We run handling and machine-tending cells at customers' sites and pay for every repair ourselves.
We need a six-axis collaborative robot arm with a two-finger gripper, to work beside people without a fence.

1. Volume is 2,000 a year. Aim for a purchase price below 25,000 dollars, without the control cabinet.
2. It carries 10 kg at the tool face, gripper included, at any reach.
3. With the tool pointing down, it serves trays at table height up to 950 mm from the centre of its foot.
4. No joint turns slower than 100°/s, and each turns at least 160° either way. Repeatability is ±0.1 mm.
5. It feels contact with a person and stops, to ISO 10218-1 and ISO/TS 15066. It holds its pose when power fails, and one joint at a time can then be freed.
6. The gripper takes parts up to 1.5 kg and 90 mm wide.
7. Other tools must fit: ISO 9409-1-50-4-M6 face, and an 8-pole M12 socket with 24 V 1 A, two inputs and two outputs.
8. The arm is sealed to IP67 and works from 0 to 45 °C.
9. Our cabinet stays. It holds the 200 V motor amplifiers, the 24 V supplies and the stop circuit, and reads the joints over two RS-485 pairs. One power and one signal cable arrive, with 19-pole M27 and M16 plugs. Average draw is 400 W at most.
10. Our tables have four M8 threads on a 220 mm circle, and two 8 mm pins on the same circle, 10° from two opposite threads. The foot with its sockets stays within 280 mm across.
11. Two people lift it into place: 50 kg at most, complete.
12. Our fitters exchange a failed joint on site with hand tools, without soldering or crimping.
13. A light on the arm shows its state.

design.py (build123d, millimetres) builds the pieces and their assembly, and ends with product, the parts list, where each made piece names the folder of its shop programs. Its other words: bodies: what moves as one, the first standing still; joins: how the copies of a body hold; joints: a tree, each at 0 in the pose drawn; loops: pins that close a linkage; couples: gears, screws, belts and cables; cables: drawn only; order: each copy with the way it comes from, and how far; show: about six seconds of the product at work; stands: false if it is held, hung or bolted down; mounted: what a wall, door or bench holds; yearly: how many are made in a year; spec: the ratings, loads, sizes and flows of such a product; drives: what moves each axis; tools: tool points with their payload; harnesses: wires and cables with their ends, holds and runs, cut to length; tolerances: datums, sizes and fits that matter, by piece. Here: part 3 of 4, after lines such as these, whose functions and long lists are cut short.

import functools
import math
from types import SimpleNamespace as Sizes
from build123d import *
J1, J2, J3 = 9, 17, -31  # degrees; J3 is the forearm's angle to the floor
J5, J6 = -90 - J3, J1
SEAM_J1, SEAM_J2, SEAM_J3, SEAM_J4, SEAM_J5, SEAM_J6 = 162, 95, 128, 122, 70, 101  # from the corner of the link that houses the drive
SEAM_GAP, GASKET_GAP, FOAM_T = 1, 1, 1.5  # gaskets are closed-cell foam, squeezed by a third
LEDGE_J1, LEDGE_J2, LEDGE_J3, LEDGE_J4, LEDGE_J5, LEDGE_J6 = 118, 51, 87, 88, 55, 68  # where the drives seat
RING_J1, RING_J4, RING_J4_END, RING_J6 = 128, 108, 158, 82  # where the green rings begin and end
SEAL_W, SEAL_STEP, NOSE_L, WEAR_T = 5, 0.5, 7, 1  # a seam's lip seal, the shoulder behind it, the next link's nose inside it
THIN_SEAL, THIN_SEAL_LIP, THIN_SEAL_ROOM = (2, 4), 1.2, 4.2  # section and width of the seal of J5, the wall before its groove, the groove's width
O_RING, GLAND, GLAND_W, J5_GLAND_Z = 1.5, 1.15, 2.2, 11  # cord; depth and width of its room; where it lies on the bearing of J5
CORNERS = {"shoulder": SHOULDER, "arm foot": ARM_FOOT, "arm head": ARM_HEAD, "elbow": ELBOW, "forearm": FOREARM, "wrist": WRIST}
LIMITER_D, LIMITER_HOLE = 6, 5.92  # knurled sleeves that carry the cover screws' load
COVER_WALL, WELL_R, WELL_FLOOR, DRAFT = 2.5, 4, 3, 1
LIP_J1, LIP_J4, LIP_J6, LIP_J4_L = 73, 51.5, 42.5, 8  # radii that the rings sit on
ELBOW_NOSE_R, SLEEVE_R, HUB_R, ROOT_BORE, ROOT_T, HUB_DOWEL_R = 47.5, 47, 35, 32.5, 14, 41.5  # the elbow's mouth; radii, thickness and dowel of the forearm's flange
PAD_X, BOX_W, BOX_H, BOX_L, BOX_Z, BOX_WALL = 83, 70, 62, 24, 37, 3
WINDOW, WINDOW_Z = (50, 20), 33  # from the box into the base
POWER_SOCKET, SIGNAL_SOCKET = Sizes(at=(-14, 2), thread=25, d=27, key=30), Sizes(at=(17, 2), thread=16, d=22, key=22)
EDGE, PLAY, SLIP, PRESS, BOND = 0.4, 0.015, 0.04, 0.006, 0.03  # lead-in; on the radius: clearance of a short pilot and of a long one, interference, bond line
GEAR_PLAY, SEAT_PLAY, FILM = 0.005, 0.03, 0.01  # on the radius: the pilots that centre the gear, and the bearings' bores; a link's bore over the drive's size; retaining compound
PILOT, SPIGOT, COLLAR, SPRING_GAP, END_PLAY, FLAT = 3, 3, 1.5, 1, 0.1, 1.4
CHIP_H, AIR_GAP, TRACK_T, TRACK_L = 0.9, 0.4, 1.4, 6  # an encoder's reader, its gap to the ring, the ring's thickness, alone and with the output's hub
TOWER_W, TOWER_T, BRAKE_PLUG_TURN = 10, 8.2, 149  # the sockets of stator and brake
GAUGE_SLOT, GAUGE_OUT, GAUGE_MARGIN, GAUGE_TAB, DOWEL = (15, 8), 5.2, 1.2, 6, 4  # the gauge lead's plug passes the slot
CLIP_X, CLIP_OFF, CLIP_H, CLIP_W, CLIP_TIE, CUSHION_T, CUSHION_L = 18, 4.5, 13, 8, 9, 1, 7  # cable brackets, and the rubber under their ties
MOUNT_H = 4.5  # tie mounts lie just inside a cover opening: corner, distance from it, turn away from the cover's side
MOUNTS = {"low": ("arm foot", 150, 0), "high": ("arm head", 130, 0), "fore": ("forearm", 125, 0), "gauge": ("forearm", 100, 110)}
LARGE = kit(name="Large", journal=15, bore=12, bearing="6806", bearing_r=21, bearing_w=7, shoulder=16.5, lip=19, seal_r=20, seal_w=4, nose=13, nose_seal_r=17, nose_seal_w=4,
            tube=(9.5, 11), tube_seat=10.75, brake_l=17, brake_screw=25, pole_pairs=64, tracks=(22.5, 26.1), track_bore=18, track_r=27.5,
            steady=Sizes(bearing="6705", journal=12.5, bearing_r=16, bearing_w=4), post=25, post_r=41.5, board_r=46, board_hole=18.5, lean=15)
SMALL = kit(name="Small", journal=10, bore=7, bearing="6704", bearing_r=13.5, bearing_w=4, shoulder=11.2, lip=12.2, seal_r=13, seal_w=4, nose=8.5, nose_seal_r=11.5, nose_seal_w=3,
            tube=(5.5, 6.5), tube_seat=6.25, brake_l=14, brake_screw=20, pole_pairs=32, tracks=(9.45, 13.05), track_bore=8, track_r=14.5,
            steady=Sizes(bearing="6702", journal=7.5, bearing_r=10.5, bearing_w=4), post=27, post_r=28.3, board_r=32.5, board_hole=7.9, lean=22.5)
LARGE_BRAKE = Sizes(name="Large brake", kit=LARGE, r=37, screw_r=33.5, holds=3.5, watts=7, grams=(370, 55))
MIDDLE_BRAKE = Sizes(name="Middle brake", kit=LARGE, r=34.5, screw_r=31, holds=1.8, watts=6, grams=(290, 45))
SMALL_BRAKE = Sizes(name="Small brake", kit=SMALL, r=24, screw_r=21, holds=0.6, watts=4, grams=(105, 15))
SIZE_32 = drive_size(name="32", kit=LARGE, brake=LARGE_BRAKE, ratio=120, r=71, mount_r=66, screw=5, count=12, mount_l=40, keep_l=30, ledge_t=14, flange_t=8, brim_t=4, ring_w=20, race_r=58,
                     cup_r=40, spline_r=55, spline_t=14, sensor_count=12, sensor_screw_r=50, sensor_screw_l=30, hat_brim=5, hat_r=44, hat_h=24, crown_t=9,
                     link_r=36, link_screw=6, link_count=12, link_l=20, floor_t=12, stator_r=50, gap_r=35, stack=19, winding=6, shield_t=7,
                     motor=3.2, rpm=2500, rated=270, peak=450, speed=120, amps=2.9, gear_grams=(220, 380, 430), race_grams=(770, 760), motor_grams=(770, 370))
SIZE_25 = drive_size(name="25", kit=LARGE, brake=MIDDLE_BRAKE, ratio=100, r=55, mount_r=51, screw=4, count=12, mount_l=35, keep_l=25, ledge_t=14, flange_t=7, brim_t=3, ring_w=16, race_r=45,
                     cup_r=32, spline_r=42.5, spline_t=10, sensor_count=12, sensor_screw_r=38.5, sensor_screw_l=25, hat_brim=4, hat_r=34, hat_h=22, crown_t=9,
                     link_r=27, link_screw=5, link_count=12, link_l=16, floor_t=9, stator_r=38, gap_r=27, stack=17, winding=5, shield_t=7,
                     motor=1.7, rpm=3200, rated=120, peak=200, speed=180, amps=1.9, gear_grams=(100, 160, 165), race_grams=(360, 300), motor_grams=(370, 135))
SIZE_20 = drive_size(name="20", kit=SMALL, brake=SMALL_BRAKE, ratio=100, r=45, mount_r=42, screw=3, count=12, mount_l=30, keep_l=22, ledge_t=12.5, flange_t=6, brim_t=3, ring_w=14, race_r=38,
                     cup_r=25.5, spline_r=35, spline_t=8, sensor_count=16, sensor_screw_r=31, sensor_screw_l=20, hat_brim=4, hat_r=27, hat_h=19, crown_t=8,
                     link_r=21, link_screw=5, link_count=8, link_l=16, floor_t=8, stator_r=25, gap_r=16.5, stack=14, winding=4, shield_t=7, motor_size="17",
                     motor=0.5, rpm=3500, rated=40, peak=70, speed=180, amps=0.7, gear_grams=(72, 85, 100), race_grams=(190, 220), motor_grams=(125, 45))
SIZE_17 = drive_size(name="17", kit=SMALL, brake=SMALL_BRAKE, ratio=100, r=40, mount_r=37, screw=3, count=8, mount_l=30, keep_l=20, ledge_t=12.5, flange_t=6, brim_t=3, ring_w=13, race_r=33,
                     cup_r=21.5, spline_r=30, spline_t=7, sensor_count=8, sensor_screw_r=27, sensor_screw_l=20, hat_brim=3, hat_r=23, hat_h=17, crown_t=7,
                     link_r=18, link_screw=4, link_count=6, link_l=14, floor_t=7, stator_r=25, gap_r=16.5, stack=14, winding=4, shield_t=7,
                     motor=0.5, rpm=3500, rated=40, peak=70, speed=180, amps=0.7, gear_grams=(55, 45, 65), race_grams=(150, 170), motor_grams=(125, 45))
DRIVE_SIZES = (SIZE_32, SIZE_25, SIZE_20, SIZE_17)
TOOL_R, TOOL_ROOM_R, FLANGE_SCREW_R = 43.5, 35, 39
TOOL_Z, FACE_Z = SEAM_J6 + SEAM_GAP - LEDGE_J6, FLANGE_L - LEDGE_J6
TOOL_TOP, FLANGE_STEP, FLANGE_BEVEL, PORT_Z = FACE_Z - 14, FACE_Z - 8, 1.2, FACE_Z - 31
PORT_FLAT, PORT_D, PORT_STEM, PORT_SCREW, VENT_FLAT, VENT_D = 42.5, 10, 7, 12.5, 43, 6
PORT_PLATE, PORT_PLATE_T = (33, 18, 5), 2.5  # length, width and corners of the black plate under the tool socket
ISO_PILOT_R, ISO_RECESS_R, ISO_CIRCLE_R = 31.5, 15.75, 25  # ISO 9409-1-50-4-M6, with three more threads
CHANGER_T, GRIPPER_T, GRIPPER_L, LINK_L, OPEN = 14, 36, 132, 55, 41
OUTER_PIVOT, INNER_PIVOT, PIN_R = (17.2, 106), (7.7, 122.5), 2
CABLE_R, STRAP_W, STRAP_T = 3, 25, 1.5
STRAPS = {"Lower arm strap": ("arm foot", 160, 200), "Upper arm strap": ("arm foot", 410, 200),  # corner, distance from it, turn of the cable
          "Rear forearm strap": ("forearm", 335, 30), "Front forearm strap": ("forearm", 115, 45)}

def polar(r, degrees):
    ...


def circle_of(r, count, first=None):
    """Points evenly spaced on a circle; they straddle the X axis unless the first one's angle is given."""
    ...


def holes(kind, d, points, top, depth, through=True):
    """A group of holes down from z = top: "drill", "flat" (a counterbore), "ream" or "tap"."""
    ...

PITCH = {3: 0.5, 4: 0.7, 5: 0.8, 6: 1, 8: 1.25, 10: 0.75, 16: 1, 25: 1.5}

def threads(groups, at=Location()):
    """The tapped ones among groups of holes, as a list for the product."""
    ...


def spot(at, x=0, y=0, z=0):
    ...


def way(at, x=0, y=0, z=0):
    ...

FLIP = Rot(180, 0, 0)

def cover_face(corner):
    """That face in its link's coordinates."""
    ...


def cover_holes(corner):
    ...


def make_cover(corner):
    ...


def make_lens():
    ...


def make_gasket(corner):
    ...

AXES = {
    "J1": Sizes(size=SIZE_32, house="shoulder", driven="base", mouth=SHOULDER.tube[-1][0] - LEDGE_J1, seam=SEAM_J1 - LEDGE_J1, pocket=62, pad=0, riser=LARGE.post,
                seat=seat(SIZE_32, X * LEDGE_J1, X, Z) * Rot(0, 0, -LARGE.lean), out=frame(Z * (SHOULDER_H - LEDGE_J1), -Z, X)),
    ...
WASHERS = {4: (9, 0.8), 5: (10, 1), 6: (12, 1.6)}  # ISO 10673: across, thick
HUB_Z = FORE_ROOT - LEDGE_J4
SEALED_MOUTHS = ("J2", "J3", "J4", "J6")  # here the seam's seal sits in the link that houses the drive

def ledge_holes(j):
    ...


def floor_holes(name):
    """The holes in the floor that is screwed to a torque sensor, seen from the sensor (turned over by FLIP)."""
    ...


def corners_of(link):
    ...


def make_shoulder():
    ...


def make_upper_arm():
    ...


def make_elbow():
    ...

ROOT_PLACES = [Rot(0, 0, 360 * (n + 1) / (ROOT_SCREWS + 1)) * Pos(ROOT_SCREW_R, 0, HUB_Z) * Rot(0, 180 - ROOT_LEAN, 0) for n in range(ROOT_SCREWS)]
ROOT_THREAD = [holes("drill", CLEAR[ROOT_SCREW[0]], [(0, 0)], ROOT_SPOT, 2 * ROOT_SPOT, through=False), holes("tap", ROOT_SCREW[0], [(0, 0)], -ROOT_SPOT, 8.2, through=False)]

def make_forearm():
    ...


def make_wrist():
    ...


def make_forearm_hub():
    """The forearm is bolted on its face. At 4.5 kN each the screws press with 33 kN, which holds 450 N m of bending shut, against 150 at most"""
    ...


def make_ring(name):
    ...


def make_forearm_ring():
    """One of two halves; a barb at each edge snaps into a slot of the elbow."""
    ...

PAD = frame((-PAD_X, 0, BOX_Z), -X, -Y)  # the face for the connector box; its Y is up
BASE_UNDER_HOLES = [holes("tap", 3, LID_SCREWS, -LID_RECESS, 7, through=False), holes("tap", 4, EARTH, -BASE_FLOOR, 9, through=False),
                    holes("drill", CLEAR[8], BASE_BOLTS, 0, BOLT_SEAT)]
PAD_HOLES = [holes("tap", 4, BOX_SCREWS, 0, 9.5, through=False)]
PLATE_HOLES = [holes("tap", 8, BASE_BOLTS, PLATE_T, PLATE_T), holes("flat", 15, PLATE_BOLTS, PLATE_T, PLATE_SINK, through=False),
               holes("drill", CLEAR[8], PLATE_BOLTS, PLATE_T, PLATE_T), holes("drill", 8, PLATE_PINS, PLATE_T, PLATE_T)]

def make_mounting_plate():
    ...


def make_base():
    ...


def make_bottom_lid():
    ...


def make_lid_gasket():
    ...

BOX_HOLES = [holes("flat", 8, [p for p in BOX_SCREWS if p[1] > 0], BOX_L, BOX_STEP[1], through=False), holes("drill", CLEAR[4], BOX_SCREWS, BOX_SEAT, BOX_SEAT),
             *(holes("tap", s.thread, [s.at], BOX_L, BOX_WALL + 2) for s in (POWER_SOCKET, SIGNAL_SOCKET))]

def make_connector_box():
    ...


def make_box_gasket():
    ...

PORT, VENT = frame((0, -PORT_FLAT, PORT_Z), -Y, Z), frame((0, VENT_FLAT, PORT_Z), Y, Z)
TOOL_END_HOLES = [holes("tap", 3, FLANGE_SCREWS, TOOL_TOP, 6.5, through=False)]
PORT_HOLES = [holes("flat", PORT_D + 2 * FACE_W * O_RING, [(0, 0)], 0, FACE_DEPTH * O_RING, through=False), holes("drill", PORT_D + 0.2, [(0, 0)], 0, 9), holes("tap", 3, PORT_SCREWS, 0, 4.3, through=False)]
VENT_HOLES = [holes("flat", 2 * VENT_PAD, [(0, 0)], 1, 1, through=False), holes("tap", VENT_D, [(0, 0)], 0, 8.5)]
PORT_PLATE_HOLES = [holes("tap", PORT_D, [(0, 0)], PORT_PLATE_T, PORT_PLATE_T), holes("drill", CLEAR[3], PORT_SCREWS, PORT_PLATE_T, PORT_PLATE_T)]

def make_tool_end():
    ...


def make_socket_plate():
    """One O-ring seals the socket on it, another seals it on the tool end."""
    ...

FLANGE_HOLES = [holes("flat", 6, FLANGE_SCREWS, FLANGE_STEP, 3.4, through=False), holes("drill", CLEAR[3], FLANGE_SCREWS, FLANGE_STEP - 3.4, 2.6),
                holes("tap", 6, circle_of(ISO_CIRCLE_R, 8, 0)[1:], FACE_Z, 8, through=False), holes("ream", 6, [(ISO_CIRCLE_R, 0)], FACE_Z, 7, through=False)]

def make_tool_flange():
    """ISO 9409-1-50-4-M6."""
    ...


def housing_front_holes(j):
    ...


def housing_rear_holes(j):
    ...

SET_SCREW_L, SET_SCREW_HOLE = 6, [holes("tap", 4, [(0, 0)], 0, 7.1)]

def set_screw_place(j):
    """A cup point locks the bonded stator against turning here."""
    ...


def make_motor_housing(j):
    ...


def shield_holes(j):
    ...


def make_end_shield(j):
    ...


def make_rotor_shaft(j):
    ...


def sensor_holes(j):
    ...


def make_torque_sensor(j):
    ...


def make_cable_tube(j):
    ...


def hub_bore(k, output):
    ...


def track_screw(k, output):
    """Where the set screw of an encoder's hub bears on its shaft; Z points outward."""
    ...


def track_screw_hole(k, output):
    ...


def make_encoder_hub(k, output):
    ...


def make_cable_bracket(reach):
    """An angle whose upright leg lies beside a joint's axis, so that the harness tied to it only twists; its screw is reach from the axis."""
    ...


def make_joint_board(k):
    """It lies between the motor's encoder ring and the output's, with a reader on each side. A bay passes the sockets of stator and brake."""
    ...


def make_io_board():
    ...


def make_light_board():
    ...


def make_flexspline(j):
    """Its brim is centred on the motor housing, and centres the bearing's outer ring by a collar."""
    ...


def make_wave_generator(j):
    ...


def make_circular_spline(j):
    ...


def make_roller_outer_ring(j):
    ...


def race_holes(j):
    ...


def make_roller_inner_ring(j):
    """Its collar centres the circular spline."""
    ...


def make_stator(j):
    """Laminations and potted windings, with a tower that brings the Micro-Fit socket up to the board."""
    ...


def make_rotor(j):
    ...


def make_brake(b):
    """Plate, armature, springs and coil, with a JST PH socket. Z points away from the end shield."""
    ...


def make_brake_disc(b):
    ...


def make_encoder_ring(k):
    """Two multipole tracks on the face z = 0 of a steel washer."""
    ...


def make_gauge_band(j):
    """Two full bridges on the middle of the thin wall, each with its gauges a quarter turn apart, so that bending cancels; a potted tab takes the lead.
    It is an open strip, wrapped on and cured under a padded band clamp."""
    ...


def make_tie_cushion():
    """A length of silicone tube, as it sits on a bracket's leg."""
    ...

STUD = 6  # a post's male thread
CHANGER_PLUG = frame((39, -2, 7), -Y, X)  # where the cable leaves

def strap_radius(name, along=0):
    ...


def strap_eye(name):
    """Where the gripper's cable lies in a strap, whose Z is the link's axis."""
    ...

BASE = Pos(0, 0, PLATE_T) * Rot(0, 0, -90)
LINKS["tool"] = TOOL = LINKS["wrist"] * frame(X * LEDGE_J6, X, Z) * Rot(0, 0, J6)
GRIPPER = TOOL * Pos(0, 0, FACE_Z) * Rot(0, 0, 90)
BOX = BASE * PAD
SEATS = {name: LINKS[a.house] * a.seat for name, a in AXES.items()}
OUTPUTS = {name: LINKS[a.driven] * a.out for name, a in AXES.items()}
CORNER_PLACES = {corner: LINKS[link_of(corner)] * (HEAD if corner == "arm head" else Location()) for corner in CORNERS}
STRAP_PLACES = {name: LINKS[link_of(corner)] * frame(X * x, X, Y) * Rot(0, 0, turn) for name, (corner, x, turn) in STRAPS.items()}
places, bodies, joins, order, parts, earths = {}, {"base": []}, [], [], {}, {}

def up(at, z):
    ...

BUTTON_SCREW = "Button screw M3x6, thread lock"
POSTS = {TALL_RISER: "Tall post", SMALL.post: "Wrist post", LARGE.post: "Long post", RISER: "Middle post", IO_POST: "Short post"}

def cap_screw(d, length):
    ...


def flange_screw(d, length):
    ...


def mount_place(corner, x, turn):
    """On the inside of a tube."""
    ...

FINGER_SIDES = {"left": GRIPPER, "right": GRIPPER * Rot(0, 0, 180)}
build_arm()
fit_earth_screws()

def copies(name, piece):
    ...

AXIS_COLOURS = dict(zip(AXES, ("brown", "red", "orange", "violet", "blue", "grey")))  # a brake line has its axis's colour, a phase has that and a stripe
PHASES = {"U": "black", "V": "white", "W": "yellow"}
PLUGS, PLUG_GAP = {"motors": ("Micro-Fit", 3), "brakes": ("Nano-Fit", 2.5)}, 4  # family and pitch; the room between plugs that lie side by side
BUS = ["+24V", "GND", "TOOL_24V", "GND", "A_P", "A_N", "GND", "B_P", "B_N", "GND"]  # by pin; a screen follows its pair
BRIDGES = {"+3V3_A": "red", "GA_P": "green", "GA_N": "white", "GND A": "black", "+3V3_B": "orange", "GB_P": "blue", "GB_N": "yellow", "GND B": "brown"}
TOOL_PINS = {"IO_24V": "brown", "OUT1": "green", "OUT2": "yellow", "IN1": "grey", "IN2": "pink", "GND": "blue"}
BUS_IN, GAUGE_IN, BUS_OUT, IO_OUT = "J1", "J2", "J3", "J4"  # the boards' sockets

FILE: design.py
GAUGE_READERS = {"J1": parts["J1"].io, "J2": parts["J1"].board, "J3": parts["J4"].board, "J4": parts["J5"].board, "J5": parts["J6"].board, "J6": parts["J6"].io}
DRIVE_CORNERS, SECTIONS = dict(zip(AXES, CORNERS)), [corner.capitalize() + " section" for corner in CORNERS]
BUNDLE_R = {"J1": 3.8, "J2": 3.5, "J3": 3, "J4": 2.8, "J5": 2.6, "J6": 2}
# The plug pair behind each drive, in its corner's coordinates: where it lies, and the way on
PAIRS = {"J1": ((-24, -3, 0), (0.35, 1, 0)), "J2": ((72, -42, 0), (1, 0, 0)), "J3": ((62, -32, 0), (-1, 0, 0)), "J4": ((-14, -8, -26), (0, -1, 0)), "J5": ((58, -27, 0), (-1, 0, 0))}
BASE_PAIRS = {"motors": (-5, 42, 16), "brakes": (-5, -42, 16)}
WIRED = "@" + earths["wrist"][0][0].lower()  # the step after which all is plugged and tied


def lead(gauge, colour):
    return f"AWG{gauge} PTFE flex 600 V {colour}"


def socket_end(copy, s, pitch):
    """The 19 solder cups on the back of a round socket; each joint is sleeved."""
    at = BOX * Pos(*s.at, BOX_L - 5)
    cups = [*circle_of(2 * pitch, 12), *circle_of(pitch, 6, 0), (0, 0)]
    return {"on": copy, "by": "solder", "at": spot(at), "out": way(at, z=-1), "pins": {str(n): spot(at, *p) for n, p in enumerate(cups, 1)}}


def board_end(board, ref):
    return {"board": board, "ref": ref, "after": WIRED, **({"keyed": "bus in and out are wired alike"} if ref in (BUS_IN, BUS_OUT) else {})}


def earth_end(corner, n, x, y):
    screw, at = earths[corner][n]
    return {"on": screw, "by": "ring M4", "at": spot(at), "out": way(at, x, y), "row": way(at, z=1), "after": "@" + screw.lower()}


def pair_ends(body, at, point, along, row, name, nets, first, second):
    """Both halves of a plug pair, by their names: that on the arriving harness, and that on the one which goes on."""
    half = {"by": f"{PLUGS[name.split()[-1]][0]} 2x{len(nets) // 2}", "body": body, "at": spot(at, *point), "row": way(at, *row), "after": WIRED}
    return half | {"out": [-v for v in way(at, *along)], "mates": second}, half | {"out": way(at, *along), "mates": first}


def cavities(nets, least):
    return nets + [None] * max(least - len(nets), len(nets) % 2)


def motor_nets(names):
    """Six cavities at least, so that a motor's own plug never fits."""
    return cavities([f"{name}_{phase}" for name in names for phase in PHASES], 6)


def brake_nets(names):
    return cavities([name + "_BRAKE" for name in names] + ["BRAKE_RETURN"], 4)


def housings(name):
    """The plugs that lie side by side behind a drive and feed the axes beyond it: name, nets, and distance from the middle of the row."""
    beyond = list(AXES)[list(AXES).index(name) + 1:]
    motors = {"arm motors": beyond[:2], "wrist motors": beyond[2:]} if name == "J1" else {"motors": beyond}
    plugs = {key: motor_nets(axes) for key, axes in motors.items()} | {"brakes": brake_nets(beyond)}
    widths = [PLUGS[key.split()[-1]][1] * len(nets) / 2 + PLUG_GAP for key, nets in plugs.items()]
    return [(key, nets, sum(widths[:n]) + (widths[n] - sum(widths)) / 2) for n, (key, nets) in enumerate(plugs.items())]


def pins_of(end, nets):
    """The pin of each net in a plug of two rows, which is filled from one end."""
    return {net: f"{end}.{1 + n // 2 + n % 2 * len(nets) // 2}" for n, net in enumerate(nets) if net}


def power_wires(names, source, goal):
    """The phases and brake lines of these axes, between two tables of pins."""
    sizes = {name: AXES[name].size for name in names}
    kinds = {f"{name}_{phase}": (lead(24 if j.kit is LARGE else 26, f"{AXIS_COLOURS[name]}-{stripe}"), j.amps) for name, j in sizes.items() for phase, stripe in PHASES.items()}
    kinds |= {name + "_BRAKE": (lead(26, AXIS_COLOURS[name]), round(j.brake.watts / 24, 2)) for name, j in sizes.items()}
    kinds["BRAKE_RETURN"] = lead(26, "black"), round(sum(j.brake.watts for j in sizes.values()) / 24, 2)
    return [[net, source[net], goal[net], *kinds[net]] for net in goal if net in source]


def bus_wires(source, goal):
    return [[net, f"{source}.{n}", f"{goal}.{n}", lead(26, colour), amps] for n, (net, colour, amps) in enumerate(zip(BUS, ("red", "blue", "pink", "blue"), (0.42, 0.71, 1, 0.71)), 1)]


def bus_cables(source, goal):
    return [{"kind": "2x0.05 screened twisted pair, ETFE robot cable 600 V", "d": 1.4, "from": source, "to": goal,
             "cores": [[BUS[n - 1], str(n), str(n), colour, 0.03] for n, colour in enumerate(("white", pair, "screen"), first)]} for first, pair in ((5, "green"), (8, "yellow"))]


def axis_tie(name, side):
    b = getattr(parts[name], side)
    return {"tie": b.cushion, "at": spot(b.at, CLIP_OFF - CUSHION_T - BUNDLE_R[name], 0, CLIP_TIE), "along": way(b.at, z=1), "after": WIRED}


def mount_tie(name, r=3):
    at = mount_place(*MOUNTS[name])
    return {"tie": f"Tie mount-{list(MOUNTS).index(name) + 1}", "at": spot(at, z=MOUNT_H + r), "along": way(at, x=1), "after": WIRED}


def run(start, length, end, at=None, *points, **more):
    return {"via": [start, length, *(spot(at, *p) for p in points), end], **more}


def base_pair(name, nets, tail):
    return pair_ends("base", BASE, BASE_PAIRS[name], (1, 0, 0), (0, 1, 0), name, nets, f"{tail}.{name}", f"{SECTIONS[0]}.{name}")


MOTOR_PAIR, BRAKE_PAIR = base_pair("motors", motor_nets(AXES), "Power tail"), base_pair("brakes", brake_nets(AXES), "Signal tail")


def socket_tails():
    """They are soldered to the sockets on the bench; their plugs pass the window into the base."""
    motors, brakes = motor_nets(AXES), brake_nets(AXES)
    power = {"name": "Power tail", "after": "@vent", "ends": {"socket": socket_end("Power socket-1", POWER_SOCKET, 4.2), "motors": MOTOR_PAIR[0], "earth": earth_end("base", 0, -2, 1)},
             "holds": {"fork": {"at": spot(BASE, -60, 14, WINDOW_Z - 3), "along": way(BASE, 1, 0.3, -0.3)}},
             "runs": [run("socket", 48, "fork"), run("fork", 60, "motors"), run("fork", 45, "earth")],
             "wires": power_wires(AXES, {net: f"socket.{n}" for n, net in enumerate(motors, 1)}, pins_of("motors", motors)) + [["PE", "socket.19", "earth.1", lead(18, "green-yellow")]]}
    signal = {"name": "Signal tail", "after": "@vent", "ends": {"socket": socket_end("Signal socket-1", SIGNAL_SOCKET, 2.2), "brakes": BRAKE_PAIR[0], "bus": board_end(parts["J1"].io, BUS_IN)},
              "holds": {"fork": {"at": spot(BASE, -60, -16, WINDOW_Z - 3), "along": way(BASE, 1, 0, -0.4)}},
              "runs": [run("socket", 46, "fork"), run("fork", 60, "brakes"), run("fork", 65, "bus")],
              "wires": bus_wires("socket", "bus") + power_wires(AXES, {net: f"socket.{n}" for n, net in enumerate(brakes, len(BUS) + 1)}, pins_of("brakes", brakes)), "cables": bus_cables("socket", "bus")}
    return [power, signal]


def trunk_ways():
    """The holds and runs of the section that ends at each drive. A branch has its free length, and points in its corner's coordinates."""
    shoulder, foot, head, elbow, fore, wrist = CORNER_PLACES.values()
    post = {"tie": parts["J3"].riser, "at": spot(parts["J3"].rear.at, LARGE.post_r - 4.5, 0, -10), "along": way(head, y=1), "after": WIRED}

    def branches(hold, at, **ends):
        return [run(hold, length, end, at, *points) for end, (length, *points) in ends.items()]

    return {"J1": ({"first": axis_tie("J1", "front"), "last": axis_tie("J1", "rear")},
                   branches("first", BASE, motors=[65], brakes=[65], bond=[70], source=[45, (2, 0, 20), (10, 0, 13), (17, 0, 20)], switch=[38], last=[202])
                   + branches("last", shoulder, motor=[85], brake=[75], bus=[80], earth=[75], onward=[110, (-2, -15, 0), (-5, -40, 0), (-20, -45, 0), (-30, -28, 0)],
                              lamp=[135, (-3, -5, 20), (0, -25, 45), (-20, -30, 35)])),
            "J2": ({"first": axis_tie("J2", "front"), "last": axis_tie("J2", "rear")},
                   branches("first", shoulder, feed=[60], source=[65], bond=[95], last=[190])
                   + branches("last", foot, motor=[80, (-20, -54, -5), (-45, -42, -12)], brake=[75, (-12, -53, -13), (-27, -40, -28)], bus=[75, (-2, -55, 14), (-5, -46, 35)],
                              earth=[65, (8, -52, 12)], onward=[76, (15, -54, 0), (40, -48, 0)])),
            "J3": ({"first": mount_tie("low"), "last": mount_tie("high"), "post": post},
                   [*branches("first", foot, feed=[75], source=[150], bond=[150]), run("first", 265, "last", cover="braid")]
                   + branches("last", head, onward=[65], post=[160, (60, -25, -22), (10, -32, -25)], bus=[160, (60, -22, 20), (5, -8, 34)], earth=[145, (60, -34, 20)]) + branches("post", head, motor=[55], brake=[38])),
            "J4": ({"first": axis_tie("J3", "rear"), "last": axis_tie("J3", "front")},
                   branches("first", head, feed=[65], source=[95], bond=[68], last=[202])
                   + branches("last", elbow, onward=[50], motor=[85, (-3, 10, 10), (-2, -15, 12), (8, -25, 11)], brake=[80, (0, 10, 14), (5, -12, 22)], bus=[70, (-2, 12, -12), (4, -3, -22)], earth=[75, (0, 15, 15)])),
            "J5": ({"first": axis_tie("J4", "rear"), "last": mount_tie("fore"), "fork": {"body": "forearm", "at": spot(fore, 25, -31, 10), "along": way(fore, x=1)}},
                   [*branches("first", elbow, feed=[110, (-20, 0, 0), (-35, -15, -3), (-24, -34, -16)], source=[58], bond=[60]), run("first", 428, "last", OUTPUTS["J4"], (0, 0, HUB_Z))]
                   + branches("last", fore, onward=[65], fork=[108, (60, -29, 16)])
                   + branches("fork", fore, motor=[76, (-5, -32, 12), (-22, -28, -5)], brake=[80, (10, -32, -12), (-12, -27, -21)], bus=[48, (3, -30, 20)], earth=[43, (8, -24, 24)])),
            "J6": ({"first": axis_tie("J5", "rear"), "last": axis_tie("J5", "front")},
                   branches("first", fore, feed=[62, (12, -42, 0)], source=[58, (6, -42, 8)], bond=[57, (2, -41, -8)], last=[153])
                   + branches("last", wrist, motor=[80, (-12, 18, 8), (-16, -5, 14), (-12, -22, 12)], brake=[70, (-10, 18, 10), (-10, -5, 20)], bus=[65, (-10, 18, -10), (-18, 3, -20)], earth=[65, (-8, 18, 16), (-12, 8, 30)]))}

def trunk_sections():
    """Each begins at the plugs and the earth screw of one corner, and ends at the drive, the earth screw and the plug pair of the next."""
    found, names = [], list(AXES)
    ends = {"motors": MOTOR_PAIR[1], "brakes": BRAKE_PAIR[1], "source": board_end(parts["J1"].io, BUS_OUT), "bond": earth_end("base", 1, 1, 2), "switch": board_end(parts["J1"].io, IO_OUT)}
    source = pins_of("motors", motor_nets(names)) | pins_of("brakes", brake_nets(names))
    for n, (name, (holds, runs)) in enumerate(trunk_ways().items()):
        a, j, p, at, corner = AXES[name], AXES[name].size, parts[name], SEATS[name], DRIVE_CORNERS[name]
        plug = at * Rot(0, 0, BRAKE_PLUG_TURN)
        bench = name in ("J5", "J6")  # it passes the small drive before this one, and is pinned on that drive's bench
        ends = {key: end | ({"fitted_in_place": True} if bench and key != "bond" else {}) for key, end in ends.items()}
        ends |= {"motor": {"on": p.stator, "by": "Micro-Fit 2x2", "at": spot(at, -j.tower_r, 0, j.board_z), "out": way(at, z=-1), "row": way(at, y=1), "after": WIRED},
                 "brake": {"on": p.brake, "by": "JST PH 2", "at": spot(plug, j.kit.post_r, 0, j.board_z), "out": way(at, z=-1), "row": way(plug, y=1), "after": WIRED},
                 "bus": board_end(p.board, BUS_IN), "earth": earth_end(corner, 0, -2 * (name == "J6"), -1)}
        own = {f"{name}_{phase}": f"motor.{pin}" for pin, phase in enumerate(PHASES, 1)} | {name + "_BRAKE": "brake.1", "BRAKE_RETURN": "brake.2"}
        wires = power_wires([name], source, own) + bus_wires("source", "bus") + [["PE", "bond.1", "earth.1", lead(18, "green-yellow")], ["PE", "earth.1", "motor.4", lead(22, "green-yellow")]]
        if name == "J1":
            ends["lamp"] = {"board": "Light board-1", "ref": "J1"}
            wires += [[net, f"switch.{pin}", f"lamp.{pin}", lead(28, TOOL_PINS[net]), 0.02] for pin, net in enumerate(list(TOOL_PINS)[:3], 1)]
        feeds, fed = {}, {}
        for key, nets, aside in housings(name) if name in PAIRS else []:
            onward, feed = "onward " + key, "feed " + key
            ends[onward], feeds[feed] = pair_ends(a.house, up(CORNER_PLACES[corner], aside), *PAIRS[name], (0, 0, 1), key, nets, f"{SECTIONS[n]}.{onward}", f"{SECTIONS[n + 1]}.{feed}")
            wires += power_wires(names[n + 1:], source, pins_of(onward, nets))
            fed |= pins_of(feed, nets)
        runs = [r | {"via": [*r["via"][:-1], goal]} for r in runs for goal in [*ends, *holds] if goal.split()[0] == r["via"][-1]]  # each plug of a row has a branch of its own
        found.append({"name": SECTIONS[n], "after": parts[names[n - 1]].rear.screw if bench else WIRED, "ends": ends, "holds": holds, "runs": runs, "wires": wires, "cables": bus_cables("source", "bus")})
        if feeds:
            ends, source = feeds | {"source": board_end(p.board, BUS_OUT), "bond": earth_end(corner, 1, -2 * (name == "J3"), 1)}, fed
    return found


def tool_section():
    return {"name": "Tool section", "after": parts["J6"].rear.screw, "ends": {"source": board_end(parts["J6"].board, BUS_OUT) | {"fitted_in_place": True}, "bus": board_end(parts["J6"].io, BUS_IN)},
            "holds": {"first": axis_tie("J6", "rear"), "last": axis_tie("J6", "front")}, "runs": [run("first", 67, "source"), run("first", 165, "last"), run("last", 32, "bus", TOOL, (-2, -3, 73), (-10, -4, 76))],
            "wires": bus_wires("source", "bus"), "cables": bus_cables("source", "bus")}


def gauge_lead(name, length, at=None, *points):
    """Both bridges in one screened cable of twisted pairs."""
    j, out, y = AXES[name].size, OUTPUTS[name], AXES[name].size.hat_r + GAUGE_OUT
    ends = {"gauge": {"on": parts[name].gauge, "by": "lead", "at": spot(out, 0, y, j.crown_z - GAUGE_MARGIN), "out": way(out, z=1), "row": way(out, x=1), "pitch": 0.6},
            "board": board_end(GAUGE_READERS[name], GAUGE_IN)}
    cores = [[net.split()[0], str(n), str(n), colour, 0.01] for n, (net, colour) in enumerate([*BRIDGES.items(), ("GND", "screen")], 1)]
    via, holds = ["gauge", length, spot(out, 0, y, j.back_z + 2), *(spot(at, *p) for p in points), "board"], {}
    if name == "J4":  # it is potted in the hub's slot before the forearm goes on, and keeps to the wall away from the trunk
        holds = {"slot": {"by": "glue", "on": "Forearm hub-1", "at": spot(out, 0, y - 2, j.back_z - 2), "along": way(out, z=1)}, "mount": mount_tie("gauge", 1.5)}
        via[1:3] = [14, "slot", 302, "mount", length]
    return {"name": name + " gauge lead", "after": "@forearm hub" if name == "J4" else WIRED, "ends": ends, "holds": holds, "runs": [via],
            "cables": [{"kind": "8x0.05 screened twisted pairs, ETFE flex", "d": 2.5, "from": "gauge", "to": "board", "cores": cores}]}


def tool_lead():
    at = up(TOOL * PORT, PORT_PLATE_T - PORT_STEM)
    socket = {"on": "Tool socket-1", "by": "solder", "at": spot(at), "out": way(at, z=-1), "pins": {str(n): spot(at, *p) for n, p in enumerate(circle_of(2.8, 6), 1)}}
    return {"name": "Tool lead", "after": WIRED, "ends": {"board": board_end(parts["J6"].io, IO_OUT), "socket": socket}, "runs": [run("socket", 28, "board")],
            "wires": [[net, f"board.{n}", f"socket.{n}", lead(26, colour), amps] for n, ((net, colour), amps) in enumerate(zip(TOOL_PINS.items(), (1, 0.5, 0.5, 0.1, 0.1, 1)), 1)]}


TAIL_END, TAIL_WAY = [-282, -76, 290], [-0.35, 0.3, -1]  # where the gripper's cable leaves the arm


def gripper_cable():
    """The gripper's own cable, 24 V and data, runs outside the arm through the straps."""
    plug, eyes = GRIPPER * CHANGER_PLUG, {name: at * strap_eye(name) for name, at in STRAP_PLACES.items()}
    lower, upper, rear, front = STRAPS
    return {"name": "Gripper cable",
            "ends": {"gripper": {"on": "Quick changer-1", "by": "mould", "at": spot(plug), "out": way(plug, z=1)},
                     "tail": {"by": "open", "body": "upper arm", "at": TAIL_END, "out": [-v for v in TAIL_WAY]}},
            "holds": {name: {"by": name + "-1", "at": spot(at), "along": way(at, z=1)} for name, at in eyes.items()},
            # The loops at wrist and elbow are about 100 longer than one job needs, so that every joint keeps its whole range
            "runs": [["gripper", 565, [-65, -750, 350], [-10, -770, 405], [30, -740, 485], [50, -660, 550], front, 222, rear,
                      660, [-15, -255, 790], [-50, -215, 850], [-160, -200, 880], [-255, -205, 795], upper, 252, lower, 125, "tail"]],
            "cables": [{"kind": "8x0.14 robot cable", "d": 2 * CABLE_R, "from": "gripper", "to": "tail", "amps": 0.6}]}


harnesses = [*socket_tails(), *trunk_sections(), tool_section(), tool_lead(), gripper_cable(),
             gauge_lead("J1", 100), gauge_lead("J2", 160), gauge_lead("J3", 95), gauge_lead("J4", 115), gauge_lead("J5", 80), gauge_lead("J6", 102, TOOL, (4, 29, 68), (16, 25, 74), (22, 13, 74), (12, 8, 79), (4, 13, 79))]
cables = [{"d": 2 * CABLE_R, "finish": "black rubber", "through": [["upper arm", TAIL_END, TAIL_WAY], ["base", [-335, 80, 4], [0.2, 1, -0.05]], ["base", [-260, 315, 3.2], [0.4, 1, 0]],
                                                                   ["base", [-145, 495, 3.2], [1, 0, 0]], ["base", [-55, 340, 3.2], [0.2, -1, 0]]]}]


# ================================================================ The list of pieces
WHITE, GREEN, BLACK = "#f2f1ec", "#62bd2b", "#1c1c1e"
GRIPPER_UNIT = "OnRobot RG2 servo gripper with motor, encoder and self-locking lead screw gearbox, 24 V, 40 N"


def made(name, material, finish, tapped=()):
    return {name: {"folder": name.lower().replace(" ", "_"), "material": material, "finish": finish, **({"threads": list(tapped)} if tapped else {})}}


def bought(name, sold_as, material, finish, grams, tapped=()):
    return {name: {"bought": sold_as, "material": material, "finish": finish, "grams": grams, **({"threads": list(tapped)} if tapped else {})}}


def stud(d, length):
    return [{"male": True, "d": d, "pitch": PITCH[d], "from": [0, 0, 0], "to": [0, 0, -length]}]


def link_threads(link):
    found = [t for corner in corners_of(link) for t in threads(cover_holes(corner), cover_face(corner))]
    for name, a in AXES.items():
        found += threads(ledge_holes(a.size), a.seat) if a.house == link else []
        found += threads(floor_holes(name), a.out * FLIP) if a.driven == link and name != "J4" else []
    return found + [t for at in ROOT_PLACES for t in threads(ROOT_THREAD, AXES["J4"].out * at) if link == "forearm"]


def list_pieces():
    cast, bar, steel, race = "aluminium A356", "aluminium 6061-T6", "alloy steel 42CrMo4", "bearing steel 100Cr6"
    p = made("Mounting plate", bar, "#3a3a46 paint", threads(PLATE_HOLES))
    p |= made("Base", cast, BLACK + " paint", link_threads("base") + threads(BASE_UNDER_HOLES, FLIP) + threads(PAD_HOLES, PAD))
    p |= made("Bottom lid", "aluminium 5052-H32", "aluminium") | made("Lid gasket", "foam", "black rubber")
    p |= made("Connector box", bar, BLACK + " paint", threads(BOX_HOLES)) | made("Box gasket", "foam", "black rubber")
    for link in ("shoulder", "upper arm", "elbow", "forearm", "wrist"):
        p |= made(link.capitalize(), cast, WHITE + " paint", link_threads(link))
    for corner in CORNERS:
        p |= made(corner.capitalize() + " cover", "PC-ABS V0", WHITE + " plastic") | made(corner.capitalize() + " gasket", "foam", "black rubber")
    p |= made("Base ring", bar, GREEN + " paint") | made("Forearm ring half", "PC-ABS", GREEN + " plastic") | made("Wrist ring", "PC-ABS", GREEN + " plastic")
    p |= made("Status lens", "PC", "#8ff5d0 plastic") | made("Forearm hub", bar, "aluminium") | made("Socket plate", "aluminium 5052-H32", "black anodised", threads(PORT_PLATE_HOLES))
    p |= made("Tool end", bar, "black anodised", link_threads("tool") + threads(TOOL_END_HOLES) + threads(PORT_HOLES, PORT) + threads(VENT_HOLES, VENT))
    p |= made("Tool flange", "aluminium 7075-T6", "black anodised", threads(FLANGE_HOLES))
    for name in ("Cable bracket", "Large rear bracket", "Small rear bracket"):
        p |= made(name, "steel DC01", "zinc steel")
    for name in ("Large encoder board", "Small encoder board", "IO board", "Light board"):
        p |= made(name, "FR4", "green")
    for j in DRIVE_SIZES:
        size = " " + j.name
        p |= made("Motor housing" + size, *(("cast iron", "cast iron") if j.kit is LARGE else (bar, "aluminium")),
                  threads(housing_front_holes(j)) + threads(housing_rear_holes(j), FLIP) + threads(SET_SCREW_HOLE, set_screw_place(j)))
        p |= made("End shield " + j.motor_size, *(("steel C45", "steel") if j.kit is LARGE else (bar, "aluminium")), threads(shield_holes(j), FLIP)) | made("Rotor shaft" + size, steel, "steel")
        p |= made("Torque sensor" + size, steel, "steel", threads(sensor_holes(j))) | made("Cable tube" + size, "stainless steel 304", "stainless steel")
        gear = f"strain wave gear unit SHG-{j.name}-{j.ratio}-2SH, size {j.name}, ratio {j.ratio}, with its sealed, rust-proofed crossed roller bearing {2 * j.cup_r + 3:g} x {2 * j.r} x {j.ring_w + 1}"
        for name, grams in zip(("Flexspline", "Wave generator", "Circular spline"), j.gear_grams):
            p |= bought(name + size, gear, steel, "steel", grams)
        p |= bought("Crossed roller bearing outer ring" + size, gear, race, "blackened steel", j.race_grams[0])
        p |= bought("Crossed roller bearing inner ring" + size, gear, race, "steel", j.race_grams[1], threads(race_holes(j)))
        p |= bought("Strain gauge band" + size, f"two strain gauge full bridges 1000 ohm on an open strip for a {2 * j.hat_r} mm shaft, with leads", "PET", "#c8791e plastic", 3)
        p |= bought("Seam seal" + size, f"low-friction rotary lip seal {2 * (j.r - SEAL_W)} x {2 * j.seam_r:g} x {SEAL_W} FKM", "rubber FKM", "black rubber", round(0.14 * j.r))
        p |= bought("Wear sleeve" + size, f"seal wear sleeve {2 * j.land_r:g} x {2 * (j.r - SEAL_W)} with a 20 degree lead-in, ground to Ra 0.4", "stainless steel 304", "stainless steel", round(0.3 * j.land_r))
        motor = f"frameless brushless servo motor {2 * j.stator_r} x {j.stack}, 200 V, {j.motor} N m, {j.rpm} rpm"
        p |= bought("Motor stator " + j.motor_size, motor, "electrical steel M270-35A", "copper", j.motor_grams[0]) | bought("Motor rotor " + j.motor_size, motor, "steel C45", "steel", j.motor_grams[1])
    for d, length in FLANGE_SCREW_SIZES:
        p |= bought(flange_screw(d, length), f"socket cap screw M{d}x{length} 12.9 with captive hardened washer", steel, "blackened steel", round(0.03 * d ** 3 + 0.5, 1), stud(d, length - WASHERS[d][1]))
    for b in (LARGE_BRAKE, MIDDLE_BRAKE, SMALL_BRAKE):
        brake = f"spring-applied brake {b.holds} N m, 24 V {b.watts} W"
        p |= bought(b.name, brake, "steel C45", "zinc steel", b.grams[0]) | bought(b.name + " disc", brake, "steel C45", "blackened steel", b.grams[1])
    for k, grams in ((LARGE, Sizes(bearing=13, steady=3.5, ring=10, seal=4)), (SMALL, Sizes(bearing=3, steady=1.7, ring=3.5, seal=1.5))):
        for b, each in ((k, grams.bearing), (k.steady, grams.steady)):
            ball = f"thin-section ball bearing {b.bearing}-2Z, {2 * b.journal:g} x {2 * b.bearing_r:g} x {b.bearing_w}" + ", clearance C3" * (b is k)  # the rotor's are pressed on
            p |= bought(f"Bearing {b.bearing} outer ring", ball, race, "steel", each) | bought(f"Bearing {b.bearing} inner ring", ball, race, "steel", each)
        for output, name in enumerate(("motor", "output")):
            ring = f"absolute magnetic encoder ring {2 * k.track_bore} x {2 * k.track_r:g} x {TRACK_T}, nonius {k.pole_pairs}/{k.pole_pairs - 1} pole pairs for iC-MU, master track outside"
            p |= bought(f"{k.name} {name} encoder ring", ring, "stainless steel 430", "black rubber", grams.ring)
            p |= made(f"{k.name} {name} encoder hub", bar, "aluminium", threads(track_screw_hole(k, output), track_screw(k, output)))
        for d in (2 * k.journal, 2 * k.journal - 1):
            p |= bought(f"Retaining ring {d}", f"single-turn retaining ring for a {d} mm shaft", "spring steel", "blackened steel", 0.6)
            p[f"Retaining ring {d}"]["flexible"] = True
        p |= bought(f"{k.name} tube bush", f"push-in cable bush for a {2 * k.tube[0]:g} mm bore", "PA6", "black plastic", 0.3)
        p |= bought(f"{k.name} shaft seal", f"shaft seal {2 * k.journal} x {2 * k.seal_r:g} x {k.seal_w} FKM", "rubber FKM", "black rubber", grams.seal)
        p |= bought(f"{k.name} nose seal", f"shaft seal {2 * k.nose:g} x {2 * k.nose_seal_r:g} x {k.nose_seal_w} FKM", "rubber FKM", "black rubber", grams.seal)
        p |= bought(f"{k.name} wave spring", f"wave spring washer for bearing {k.bearing}, free height 2", "spring steel", "blackened steel", 1)
    for length, name in POSTS.items():
        p |= bought(name, f"hexagon spacer M3 x {length}, male and female, with thread lock", "brass C360", "nickel", round(0.16 * length + 0.2, 1), stud(3, STUD) + threads([holes("tap", 3, [(0, 0)], length, 5)]))
    p |= {cap_screw(d, length): {"bought": f"ISO4762 M{d}x{length}"} for d, length in CAP_SCREWS}
    p |= {name: {"bought": size} for name, size in {
        "Cover screw, nylon patch": "ISO4762 M4x10", "Base bolt, thread lock": "ISO4762 M8x35", "Base washer": "ISO7089 M8", "Earth screw": "ISO4762 M4x8", BUTTON_SCREW: "ISO7380 M3x6",
        "Encoder set screw, thread lock": "ISO4026 M3x6", "Flange O-ring": "ORING 70x1.5", "Forearm O-ring": "ORING 80x1.5", "Power socket O-ring": "ORING 25x1.5",
        "Signal socket O-ring": "ORING 16x1.5", "Socket plate O-ring": "ORING 10x1.5", "Tool socket O-ring": "ORING 10x1", "Vent O-ring": "ORING 6x1",
        "Tapping screw": "TAPPING 2.9x9.5", "Dowel 4x12": "ISO2338 4x12", "Dowel 6x12": "ISO2338 6x12"}.items()}
    p |= bought("Stator set screw, thread lock", "cup point set screw ISO 4029 M4x6", steel, "blackened steel", 0.4, stud(4, SET_SCREW_L))
    p |= bought("Wrist seal", f"rotary U-ring seal {2 * SIZE_17.r} x {2 * (SIZE_17.r + THIN_SEAL[0])} x {THIN_SEAL[1]} FKM, for a closed groove", "rubber FKM", "black rubber", 3)
    p |= bought("Tie cushion", f"silicone cable sleeve 5 x {CUSHION_T}, {CUSHION_L} long", "silicone", "black rubber", 0.2)
    p |= bought("Earth lock washer", "toothed lock washer DIN 6797 M4", "spring steel", "zinc steel", 0.2)
    p |= bought("Compression limiter", f"knurled compression limiter M4, {LIMITER_D} x {WELL_FLOOR + GASKET_GAP}", "aluminium 6061-T6", "aluminium", 0.15)
    p |= bought("Tie mount", "adhesive saddle mount for cable ties, 14 x 9", "PA6", "black plastic", 0.5)
    p |= bought("Power socket", "M27 panel socket with M25 x 1.5 thread, 19 pins, 320 V 7 A, IP67", "brass C360", "nickel", 55, stud(POWER_SOCKET.thread, 5))
    p |= bought("Signal socket", "round panel socket M16, 19 pins, 60 V 3 A, IP67", "brass C360", "nickel", 35, stud(SIGNAL_SOCKET.thread, 5))
    p |= bought("Tool socket", "M12 panel socket with M10 x 0.75 thread, 8 pins, 30 V 2 A, IP67", "brass C360", "nickel", 14, stud(PORT_D, PORT_PLATE_T))
    p |= bought("Vent", "pressure-equalising vent M6, IP67", "PA6", "black plastic", 2, stud(VENT_D, 7))
    changer = "OnRobot Quick Changer, robot side, with angled plug"
    p |= bought("Quick changer", changer, bar, "#4a4f52 paint", 90) | bought("Release button", changer, "PA6", "#2b5f86 plastic", 4)
    for name, material, finish, grams in (("Gripper body", bar, "#a3aba6 paint", 640), ("Inner link", bar, "aluminium", 20), ("Outer link", bar, "aluminium", 12), ("Link guard", "PA6", "black plastic", 2),
                                          ("Finger", bar, "aluminium", 30), ("Finger pad", "rubber EPDM", "#b9b9b0 plastic", 3)):
        p |= bought(name, GRIPPER_UNIT, material, finish, grams)
    for name in STRAPS:
        p |= bought(name, f"hook-and-loop cable strap {STRAP_W} x {round(2 * math.pi * strap_radius(name) + 80, -1):g}", "fabric", "black fabric", 8)
    return p


CAP_SCREWS = [(3, 6), (3, 8), (3, 12), (3, 20), (3, 22), (3, 25), (3, 30), (4, 25), (4, 35), (5, 30), (5, 40), (6, 12)]
FLANGE_SCREW_SIZES = [(4, 14), (5, 16), (6, 20)]


def list_tolerances():
    """The bores, pilots and faces that put each axis in its place, centre its gear and carry its bearings and seals."""
    found, here = {}, Location()

    def datums(piece, at, face, side):
        """The face that the piece seats on and the round that centres it, each as radius and height."""
        found.setdefault(piece, {"general": "ISO 2768-mK", "datums": [spot(at, *polar(face[0], 280), face[1]), spot(at, 0, -side[0], side[1])], "features": []})

    def fit(piece, at, r, z, size, position=None, ra=1.6):
        point = spot(at, 0, -r, z)
        found[piece]["features"].append({"at": point, "size": size, "ra": ra, **({"position": position} if position and point != found[piece]["datums"][1] else {})})

    def level(piece, at, r, z, place):
        found[piece]["features"].append({"at": spot(at, *polar(r, 280), z), "place": place})

    for name, a in AXES.items():
        j, piece = a.size, a.house.capitalize()
        datums(piece, a.seat, (j.ledge_r + 0.7, 0), (j.seat_r, j.flange_t))
        fit(piece, a.seat, j.seat_r, j.flange_t, "H8", 0.1)
        if name in SEALED_MOUTHS:
            fit(piece, a.seat, j.seam_r, a.seam - SEAL_W / 2, "H8", 0.1)
    level("Upper arm", AXES["J3"].seat, SIZE_25.ledge_r + 0.7, 0, 0.05)
    for name, a in AXES.items():
        j, face = a.size, a.seam + SEAM_GAP
        piece, at = {"J4": ("Forearm hub", here), "J6": ("Tool end", here)}.get(name, (a.driven.capitalize(), a.out))
        datums(piece, at, (j.boss_r + 2, j.out_z), (j.hat_r, j.out_z - PILOT / 2))
        fit(piece, at, j.hat_r, j.out_z - PILOT / 2, "H8", 0.1)
        if a.pad:
            level(piece, at, j.boss_r + 2, j.out_z, 0.05)
        if name == "J5":
            fit(piece, at, j.r + THIN_SEAL[0], face + THIN_SEAL_LIP + 2, "H9", 0.1)
        else:
            fit(piece, at, j.land_r, face - 2, "h8", 0.1)
    root = AXES["J4"].out
    fit("Forearm", AXES["J5"].seat, SIZE_17.r + GLAND, J5_GLAND_Z + GLAND_W / 2, "H9")
    fit("Forearm", root, HUB_R - PLAY, HUB_Z - 4, "h8", 0.1)
    level("Forearm", root, SLEEVE_R - 2, HUB_Z, 0.05)
    fit("Forearm hub", here, HUB_R, HUB_Z - 4, "H7", 0.04)
    fit("Forearm hub", here, HUB_R + GLAND, HUB_Z - GLAND_W / 2, "H9")
    level("Forearm hub", here, SLEEVE_R - 2, HUB_Z, 0.03)
    fit("Shoulder", AXES["J1"].seat, LIP_J1, RING_J1 - LEDGE_J1 + 5, "h8", 0.05)
    ring = SEAM_J1 - RING_J1
    datums("Base ring", here, (LIP_J1 + 2, 0), (SIZE_32.seat_r, ring / 2))
    for r, z in ((SIZE_32.seat_r, ring / 2), (SIZE_32.seam_r, ring - SEAL_W / 2), (LIP_J1 + BOND, 5)):
        fit("Base ring", here, r, z, "H8", 0.05)
    fit("Tool end", here, TOOL_ROOM_R, TOOL_TOP - 3, "H8", 0.04)
    fit("Tool end", here, TOOL_ROOM_R + GLAND, TOOL_TOP - GLAND_W / 2, "H9")
    datums("Tool flange", here, (ISO_PILOT_R - 2, FACE_Z), (ISO_RECESS_R, FACE_Z - 3))
    for r, z, size in ((ISO_RECESS_R, FACE_Z - 3, "H7"), (ISO_PILOT_R, FACE_Z - 3, "h8"), (TOOL_ROOM_R - SLIP, TOOL_TOP - 2, "h8")):
        fit("Tool flange", here, r, z, size, 0.04)
    fit("Tool flange", Pos(ISO_CIRCLE_R, 0), 3, FACE_Z - 3, "H7", 0.05)
    for j in DRIVE_SIZES:
        k, housing, shield, sensor, tube = j.kit, "Motor housing " + j.name, "End shield " + j.motor_size, "Torque sensor " + j.name, "Cable tube " + j.name
        datums(housing, here, (j.r - 0.8, j.flange_t), (j.race_r - GEAR_PLAY, j.flange_t + 0.5))
        fit(housing, here, j.race_r - GEAR_PLAY, j.flange_t + 0.5, "h6")
        fit(housing, here, j.r - PLAY, j.flange_t / 2, "h7", 0.03)
        fit(housing, here, k.bearing_r + GEAR_PLAY, 2, "H7", 0.02)
        fit(housing, here, j.stator_r + BOND, j.rear_z + 1, "H7", 0.03)
        fit(housing, here, k.seal_r, j.seal_z + 2, "H8")
        if shield not in found:
            datums(shield, here, (j.body_r - 1, j.rear_z), (j.stator_r + BOND - PLAY, j.rear_z + 1))
            fit(shield, here, j.stator_r + BOND - PLAY, j.rear_z + 1, "h7")
            fit(shield, here, k.bearing_r + GEAR_PLAY, j.shield_z + 2, "H7", 0.02)
            level(shield, here, k.bearing_r + 2, j.shield_z, 0.03)
            level(shield, here, k.bearing_r - 0.5, j.shield_z + k.bearing_w + END_PLAY, 0.03)
        shaft = "Rotor shaft " + j.name
        datums(shaft, here, (k.journal + 0.5, 0), (k.journal + PRESS, k.bearing_w / 2))
        for z in (0, j.shield_z):  # on the size as drawn, this is the bearings' k5
            fit(shaft, here, k.journal + PRESS, z + k.bearing_w / 2, "h5", ra=0.4)
        datums(sensor, here, (j.hat_r, j.sensor_z), (j.spline_r + GEAR_PLAY, j.sensor_z - 0.6))
        fit(sensor, here, j.spline_r + GEAR_PLAY, j.sensor_z - 0.6, "H7")
        fit(sensor, here, j.hat_r - SLIP, j.out_z - PILOT / 2, "h7", 0.03)
        fit(sensor, here, j.hat_r - 1, j.crown_z - 3, "H8", 0.03)
        fit(sensor, here, k.nose_seal_r, j.nose_z - 1, "H8", 0.03)
        fit(sensor, here, k.tube_seat, j.out_z, "H8", 0.03)
        datums(tube, here, (k.tube[0] + 0.4, j.tube_z), (k.tube_seat - GEAR_PLAY, j.tube_z + 3))
        fit(tube, here, k.tube_seat - GEAR_PLAY, j.tube_z + 3, "h7")
        fit(tube, here, k.tube_seat - PLAY, j.out_z, "h8", 0.05)
    for k in (LARGE, SMALL):
        motor, output, s = f"{k.name} motor encoder hub", f"{k.name} output encoder hub", k.steady
        datums(motor, here, (k.track_r - 1, TRACK_T), (hub_bore(k, False), k.hub_back))
        fit(motor, here, hub_bore(k, False), k.hub_back, "H7")
        fit(motor, here, s.bearing_r + FILM, k.steady_z + 2, "H7", 0.02)
        fit(motor, here, *((k.track_bore - FILM, 1, "h7") if k.steady_z < 0 else (k.track_r + FILM, 1, "H7")), 0.02)
        datums(output, here, (k.track_r - 1, TRACK_T), (s.journal - GEAR_PLAY, -2))
        fit(output, here, s.journal - GEAR_PLAY, -2, "h6")
        fit(output, here, k.track_bore - FILM, 1, "h7", 0.02)
        fit(output, here, k.tube_seat, 0, "H7", 0.02)
    return found


# ================================================================ Motion
# The link before, the link after, the sense of the axis against the drive's Z, half the travel, and the angle as drawn
CHAIN = {"J1": ("base", "shoulder", -1, 190, J1), "J2": ("shoulder", "upper arm", 1, 180, J2), "J3": ("upper arm", "elbow", -1, 285, J2 + J3),
         "J4": ("elbow", "forearm", 1, 190, 0), "J5": ("forearm", "wrist", 1, 180, J5), "J6": ("wrist", "tool", 1, 190, J6)}
joints, couples, drives, loops = [], [], [], []
for name, (before, after, sense, half, drawn) in CHAIN.items():
    a, hinge = AXES[name], {"type": "hinge", "at": spot(SEATS[name], z=AXES[name].size.ring_z + AXES[name].size.ring_w / 2), "axis": way(SEATS[name], z=sense)}
    joints += [{"name": name, "on": before, "moves": after, "range": [-half - drawn, half - drawn], **hinge}, {"name": name + " rotor", "on": a.house, "moves": name + " rotor", **hinge}]
    # With the flexspline held, the circular spline follows the rotor at one turn in ratio + 1. The controller limits the travel, by the turn count that each joint's board keeps; there are no stops.
    couples.append({"follows": name + " rotor", "drive": name, "ratio": (a.size.ratio + 1) * (1 if a.house == before else -1), "between": parts[name].gear, "unit": True})
    # The brakes act on the rotors. At the joint, that of J2 holds 420 N m against 244 at full reach and payload, and that of J3 182 against 110.
    drives.append({"joint": name, "by": parts[name].motor, "rated": a.size.rated, "peak": a.size.peak, "speed": a.size.speed, "brake": True})
for side, at in FINGER_SIDES.items():
    rise, out = polar(LINK_L, OPEN)
    pin = lambda pivot, far: {"at": spot(at, pivot[0] + far * out, 0, pivot[1] + far * rise), "axis": way(at, y=1)}
    joints += [{"name": "grip" if side == "left" else "right grip", "type": "hinge", "on": "tool", "moves": side + " inner link", **pin(INNER_PIVOT, 0), **({"range": [-OPEN, 85 - OPEN]} if side == "left" else {})},
               {"name": side + " outer link", "type": "hinge", "on": "tool", "moves": side + " outer link", **pin(OUTER_PIVOT, 0)},
               {"name": side + " finger", "type": "hinge", "on": side + " inner link", "moves": side + " finger", **pin(INNER_PIVOT, 1)}]
    loops.append({"between": [side + " finger", side + " outer link"], **pin(OUTER_PIVOT, 1)})
couples.append({"follows": "right grip", "drive": "grip", "ratio": 1, "between": ["Inner link-2", "Inner link-1"], "unit": True})
# The gripper has no brake: its lead screw locks itself, and holds the work without power
drives.append({"joint": "grip", "by": ["Gripper body-1", "Inner link-1"], "rated": 3.3, "peak": 4.4, "speed": 70, "brake": True})


if __name__ == "__main__":
    assembly = Compound(children=[
        *copies("Mounting plate", make_mounting_plate()),  # Mounting plate
        *copies("Base", make_base()),  # Base
        *copies("Bottom lid", make_bottom_lid()),  # Bottom lid
        *copies("Lid gasket", make_lid_gasket()),  # Lid gasket
        *copies("Connector box", make_connector_box()),  # Connector box
        *copies("Box gasket", make_box_gasket()),  # Box gasket
        *copies("Shoulder", make_shoulder()),  # Shoulder
        *copies("Upper arm", make_upper_arm()),  # Upper arm
        *copies("Elbow", make_elbow()),  # Elbow
        *copies("Forearm", make_forearm()),  # Forearm
        *copies("Wrist", make_wrist()),  # Wrist
        *copies("Forearm hub", make_forearm_hub()),  # Forearm hub
        *copies("Tool end", make_tool_end()),  # Tool end

        *copies("Tool flange", make_tool_flange()),  # Tool flange
        *copies("Socket plate", make_socket_plate()),  # Socket plate
        *copies("Shoulder cover", make_cover("shoulder")),  # Shoulder cover
        *copies("Shoulder gasket", make_gasket("shoulder")),  # Shoulder gasket
        *copies("Arm foot cover", make_cover("arm foot")),  # Arm foot cover
        *copies("Arm foot gasket", make_gasket("arm foot")),  # Arm foot gasket
        *copies("Arm head cover", make_cover("arm head")),  # Arm head cover
        *copies("Arm head gasket", make_gasket("arm head")),  # Arm head gasket
        *copies("Elbow cover", make_cover("elbow")),  # Elbow cover
        *copies("Elbow gasket", make_gasket("elbow")),  # Elbow gasket
        *copies("Forearm cover", make_cover("forearm")),  # Forearm cover
        *copies("Forearm gasket", make_gasket("forearm")),  # Forearm gasket
        *copies("Wrist cover", make_cover("wrist")),  # Wrist cover
        *copies("Wrist gasket", make_gasket("wrist")),  # Wrist gasket
        *copies("Base ring", make_ring("base")),  # Base ring
        *copies("Forearm ring half", make_forearm_ring()),  # Forearm ring half
        *copies("Wrist ring", make_ring("wrist")),  # Wrist ring
        *copies("Status lens", make_lens()),  # Status lens
        *copies("Large rear bracket", make_cable_bracket(LARGE.post_r)),  # Large rear bracket
        *copies("Small rear bracket", make_cable_bracket(SMALL.post_r)),  # Small rear bracket
        *copies("Cable bracket", make_cable_bracket(CLIP_X)),  # Cable bracket
        *copies("Tie cushion", make_tie_cushion()),  # Tie cushion
        *copies("IO board", make_io_board()),  # IO board
        *copies("Light board", make_light_board()),  # Light board
        *copies("Motor housing 32", make_motor_housing(SIZE_32)),  # Motor housing 32
        *copies("End shield 32", make_end_shield(SIZE_32)),  # End shield 32
        *copies("Rotor shaft 32", make_rotor_shaft(SIZE_32)),  # Rotor shaft 32
        *copies("Torque sensor 32", make_torque_sensor(SIZE_32)),  # Torque sensor 32
        *copies("Cable tube 32", make_cable_tube(SIZE_32)),  # Cable tube 32
        *copies("Flexspline 32", make_flexspline(SIZE_32)),  # Flexspline 32
        *copies("Wave generator 32", make_wave_generator(SIZE_32)),  # Wave generator 32
        *copies("Circular spline 32", make_circular_spline(SIZE_32)),  # Circular spline 32
        *copies("Crossed roller bearing outer ring 32", make_roller_outer_ring(SIZE_32)),  # Crossed roller bearing outer ring 32
        *copies("Crossed roller bearing inner ring 32", make_roller_inner_ring(SIZE_32)),  # Crossed roller bearing inner ring 32
        *copies("Motor stator 32", make_stator(SIZE_32)),  # Motor stator 32
        *copies("Motor rotor 32", make_rotor(SIZE_32)),  # Motor rotor 32
        *copies("Strain gauge band 32", make_gauge_band(SIZE_32)),  # Strain gauge band 32
        *copies("Motor housing 25", make_motor_housing(SIZE_25)),  # Motor housing 25
        *copies("End shield 25", make_end_shield(SIZE_25)),  # End shield 25
        *copies("Rotor shaft 25", make_rotor_shaft(SIZE_25)),  # Rotor shaft 25
        *copies("Torque sensor 25", make_torque_sensor(SIZE_25)),  # Torque sensor 25
        *copies("Cable tube 25", make_cable_tube(SIZE_25)),  # Cable tube 25
        *copies("Flexspline 25", make_flexspline(SIZE_25)),  # Flexspline 25
        *copies("Wave generator 25", make_wave_generator(SIZE_25)),  # Wave generator 25
        *copies("Circular spline 25", make_circular_spline(SIZE_25)),  # Circular spline 25
        *copies("Crossed roller bearing outer ring 25", make_roller_outer_ring(SIZE_25)),  # Crossed roller bearing outer ring 25
        *copies("Crossed roller bearing inner ring 25", make_roller_inner_ring(SIZE_25)),  # Crossed roller bearing inner ring 25
        *copies("Motor stator 25", make_stator(SIZE_25)),  # Motor stator 25
        *copies("Motor rotor 25", make_rotor(SIZE_25)),  # Motor rotor 25
        *copies("Strain gauge band 25", make_gauge_band(SIZE_25)),  # Strain gauge band 25
        *copies("Motor housing 20", make_motor_housing(SIZE_20)),  # Motor housing 20
        *copies("Rotor shaft 20", make_rotor_shaft(SIZE_20)),  # Rotor shaft 20
        *copies("Torque sensor 20", make_torque_sensor(SIZE_20)),  # Torque sensor 20
        *copies("Cable tube 20", make_cable_tube(SIZE_20)),  # Cable tube 20
        *copies("Flexspline 20", make_flexspline(SIZE_20)),  # Flexspline 20
        *copies("Wave generator 20", make_wave_generator(SIZE_20)),  # Wave generator 20
        *copies("Circular spline 20", make_circular_spline(SIZE_20)),  # Circular spline 20
        *copies("Crossed roller bearing outer ring 20", make_roller_outer_ring(SIZE_20)),  # Crossed roller bearing outer ring 20
        *copies("Crossed roller bearing inner ring 20", make_roller_inner_ring(SIZE_20)),  # Crossed roller bearing inner ring 20
        *copies("Strain gauge band 20", make_gauge_band(SIZE_20)),  # Strain gauge band 20
        *copies("Motor housing 17", make_motor_housing(SIZE_17)),  # Motor housing 17
        *copies("End shield 17", make_end_shield(SIZE_17)),  # End shield 17
        *copies("Rotor shaft 17", make_rotor_shaft(SIZE_17)),  # Rotor shaft 17
        *copies("Torque sensor 17", make_torque_sensor(SIZE_17)),  # Torque sensor 17
        *copies("Cable tube 17", make_cable_tube(SIZE_17)),  # Cable tube 17
        *copies("Flexspline 17", make_flexspline(SIZE_17)),  # Flexspline 17
        *copies("Wave generator 17", make_wave_generator(SIZE_17)),  # Wave generator 17
        *copies("Circular spline 17", make_circular_spline(SIZE_17)),  # Circular spline 17
        *copies("Crossed roller bearing outer ring 17", make_roller_outer_ring(SIZE_17)),  # Crossed roller bearing outer ring 17
        *copies("Crossed roller bearing inner ring 17", make_roller_inner_ring(SIZE_17)),  # Crossed roller bearing inner ring 17
        *copies("Motor stator 17", make_stator(SIZE_17)),  # Motor stator 17
        *copies("Motor rotor 17", make_rotor(SIZE_17)),  # Motor rotor 17
        *copies("Strain gauge band 17", make_gauge_band(SIZE_17)),  # Strain gauge band 17
        *copies("Large encoder board", make_joint_board(LARGE)),  # Large encoder board
        *copies("Large brake", make_brake(LARGE_BRAKE)),  # Large brake
        *copies("Large brake disc", make_brake_disc(LARGE_BRAKE)),  # Large brake disc
        *copies("Middle brake", make_brake(MIDDLE_BRAKE)),  # Middle brake
        *copies("Middle brake disc", make_brake_disc(MIDDLE_BRAKE)),  # Middle brake disc
        *copies("Large motor encoder hub", make_encoder_hub(LARGE, output=False)),  # Large motor encoder hub
        *copies("Large motor encoder ring", make_encoder_ring(LARGE)),  # Large motor encoder ring
        *copies("Large output encoder hub", make_encoder_hub(LARGE, output=True)),  # Large output encoder hub
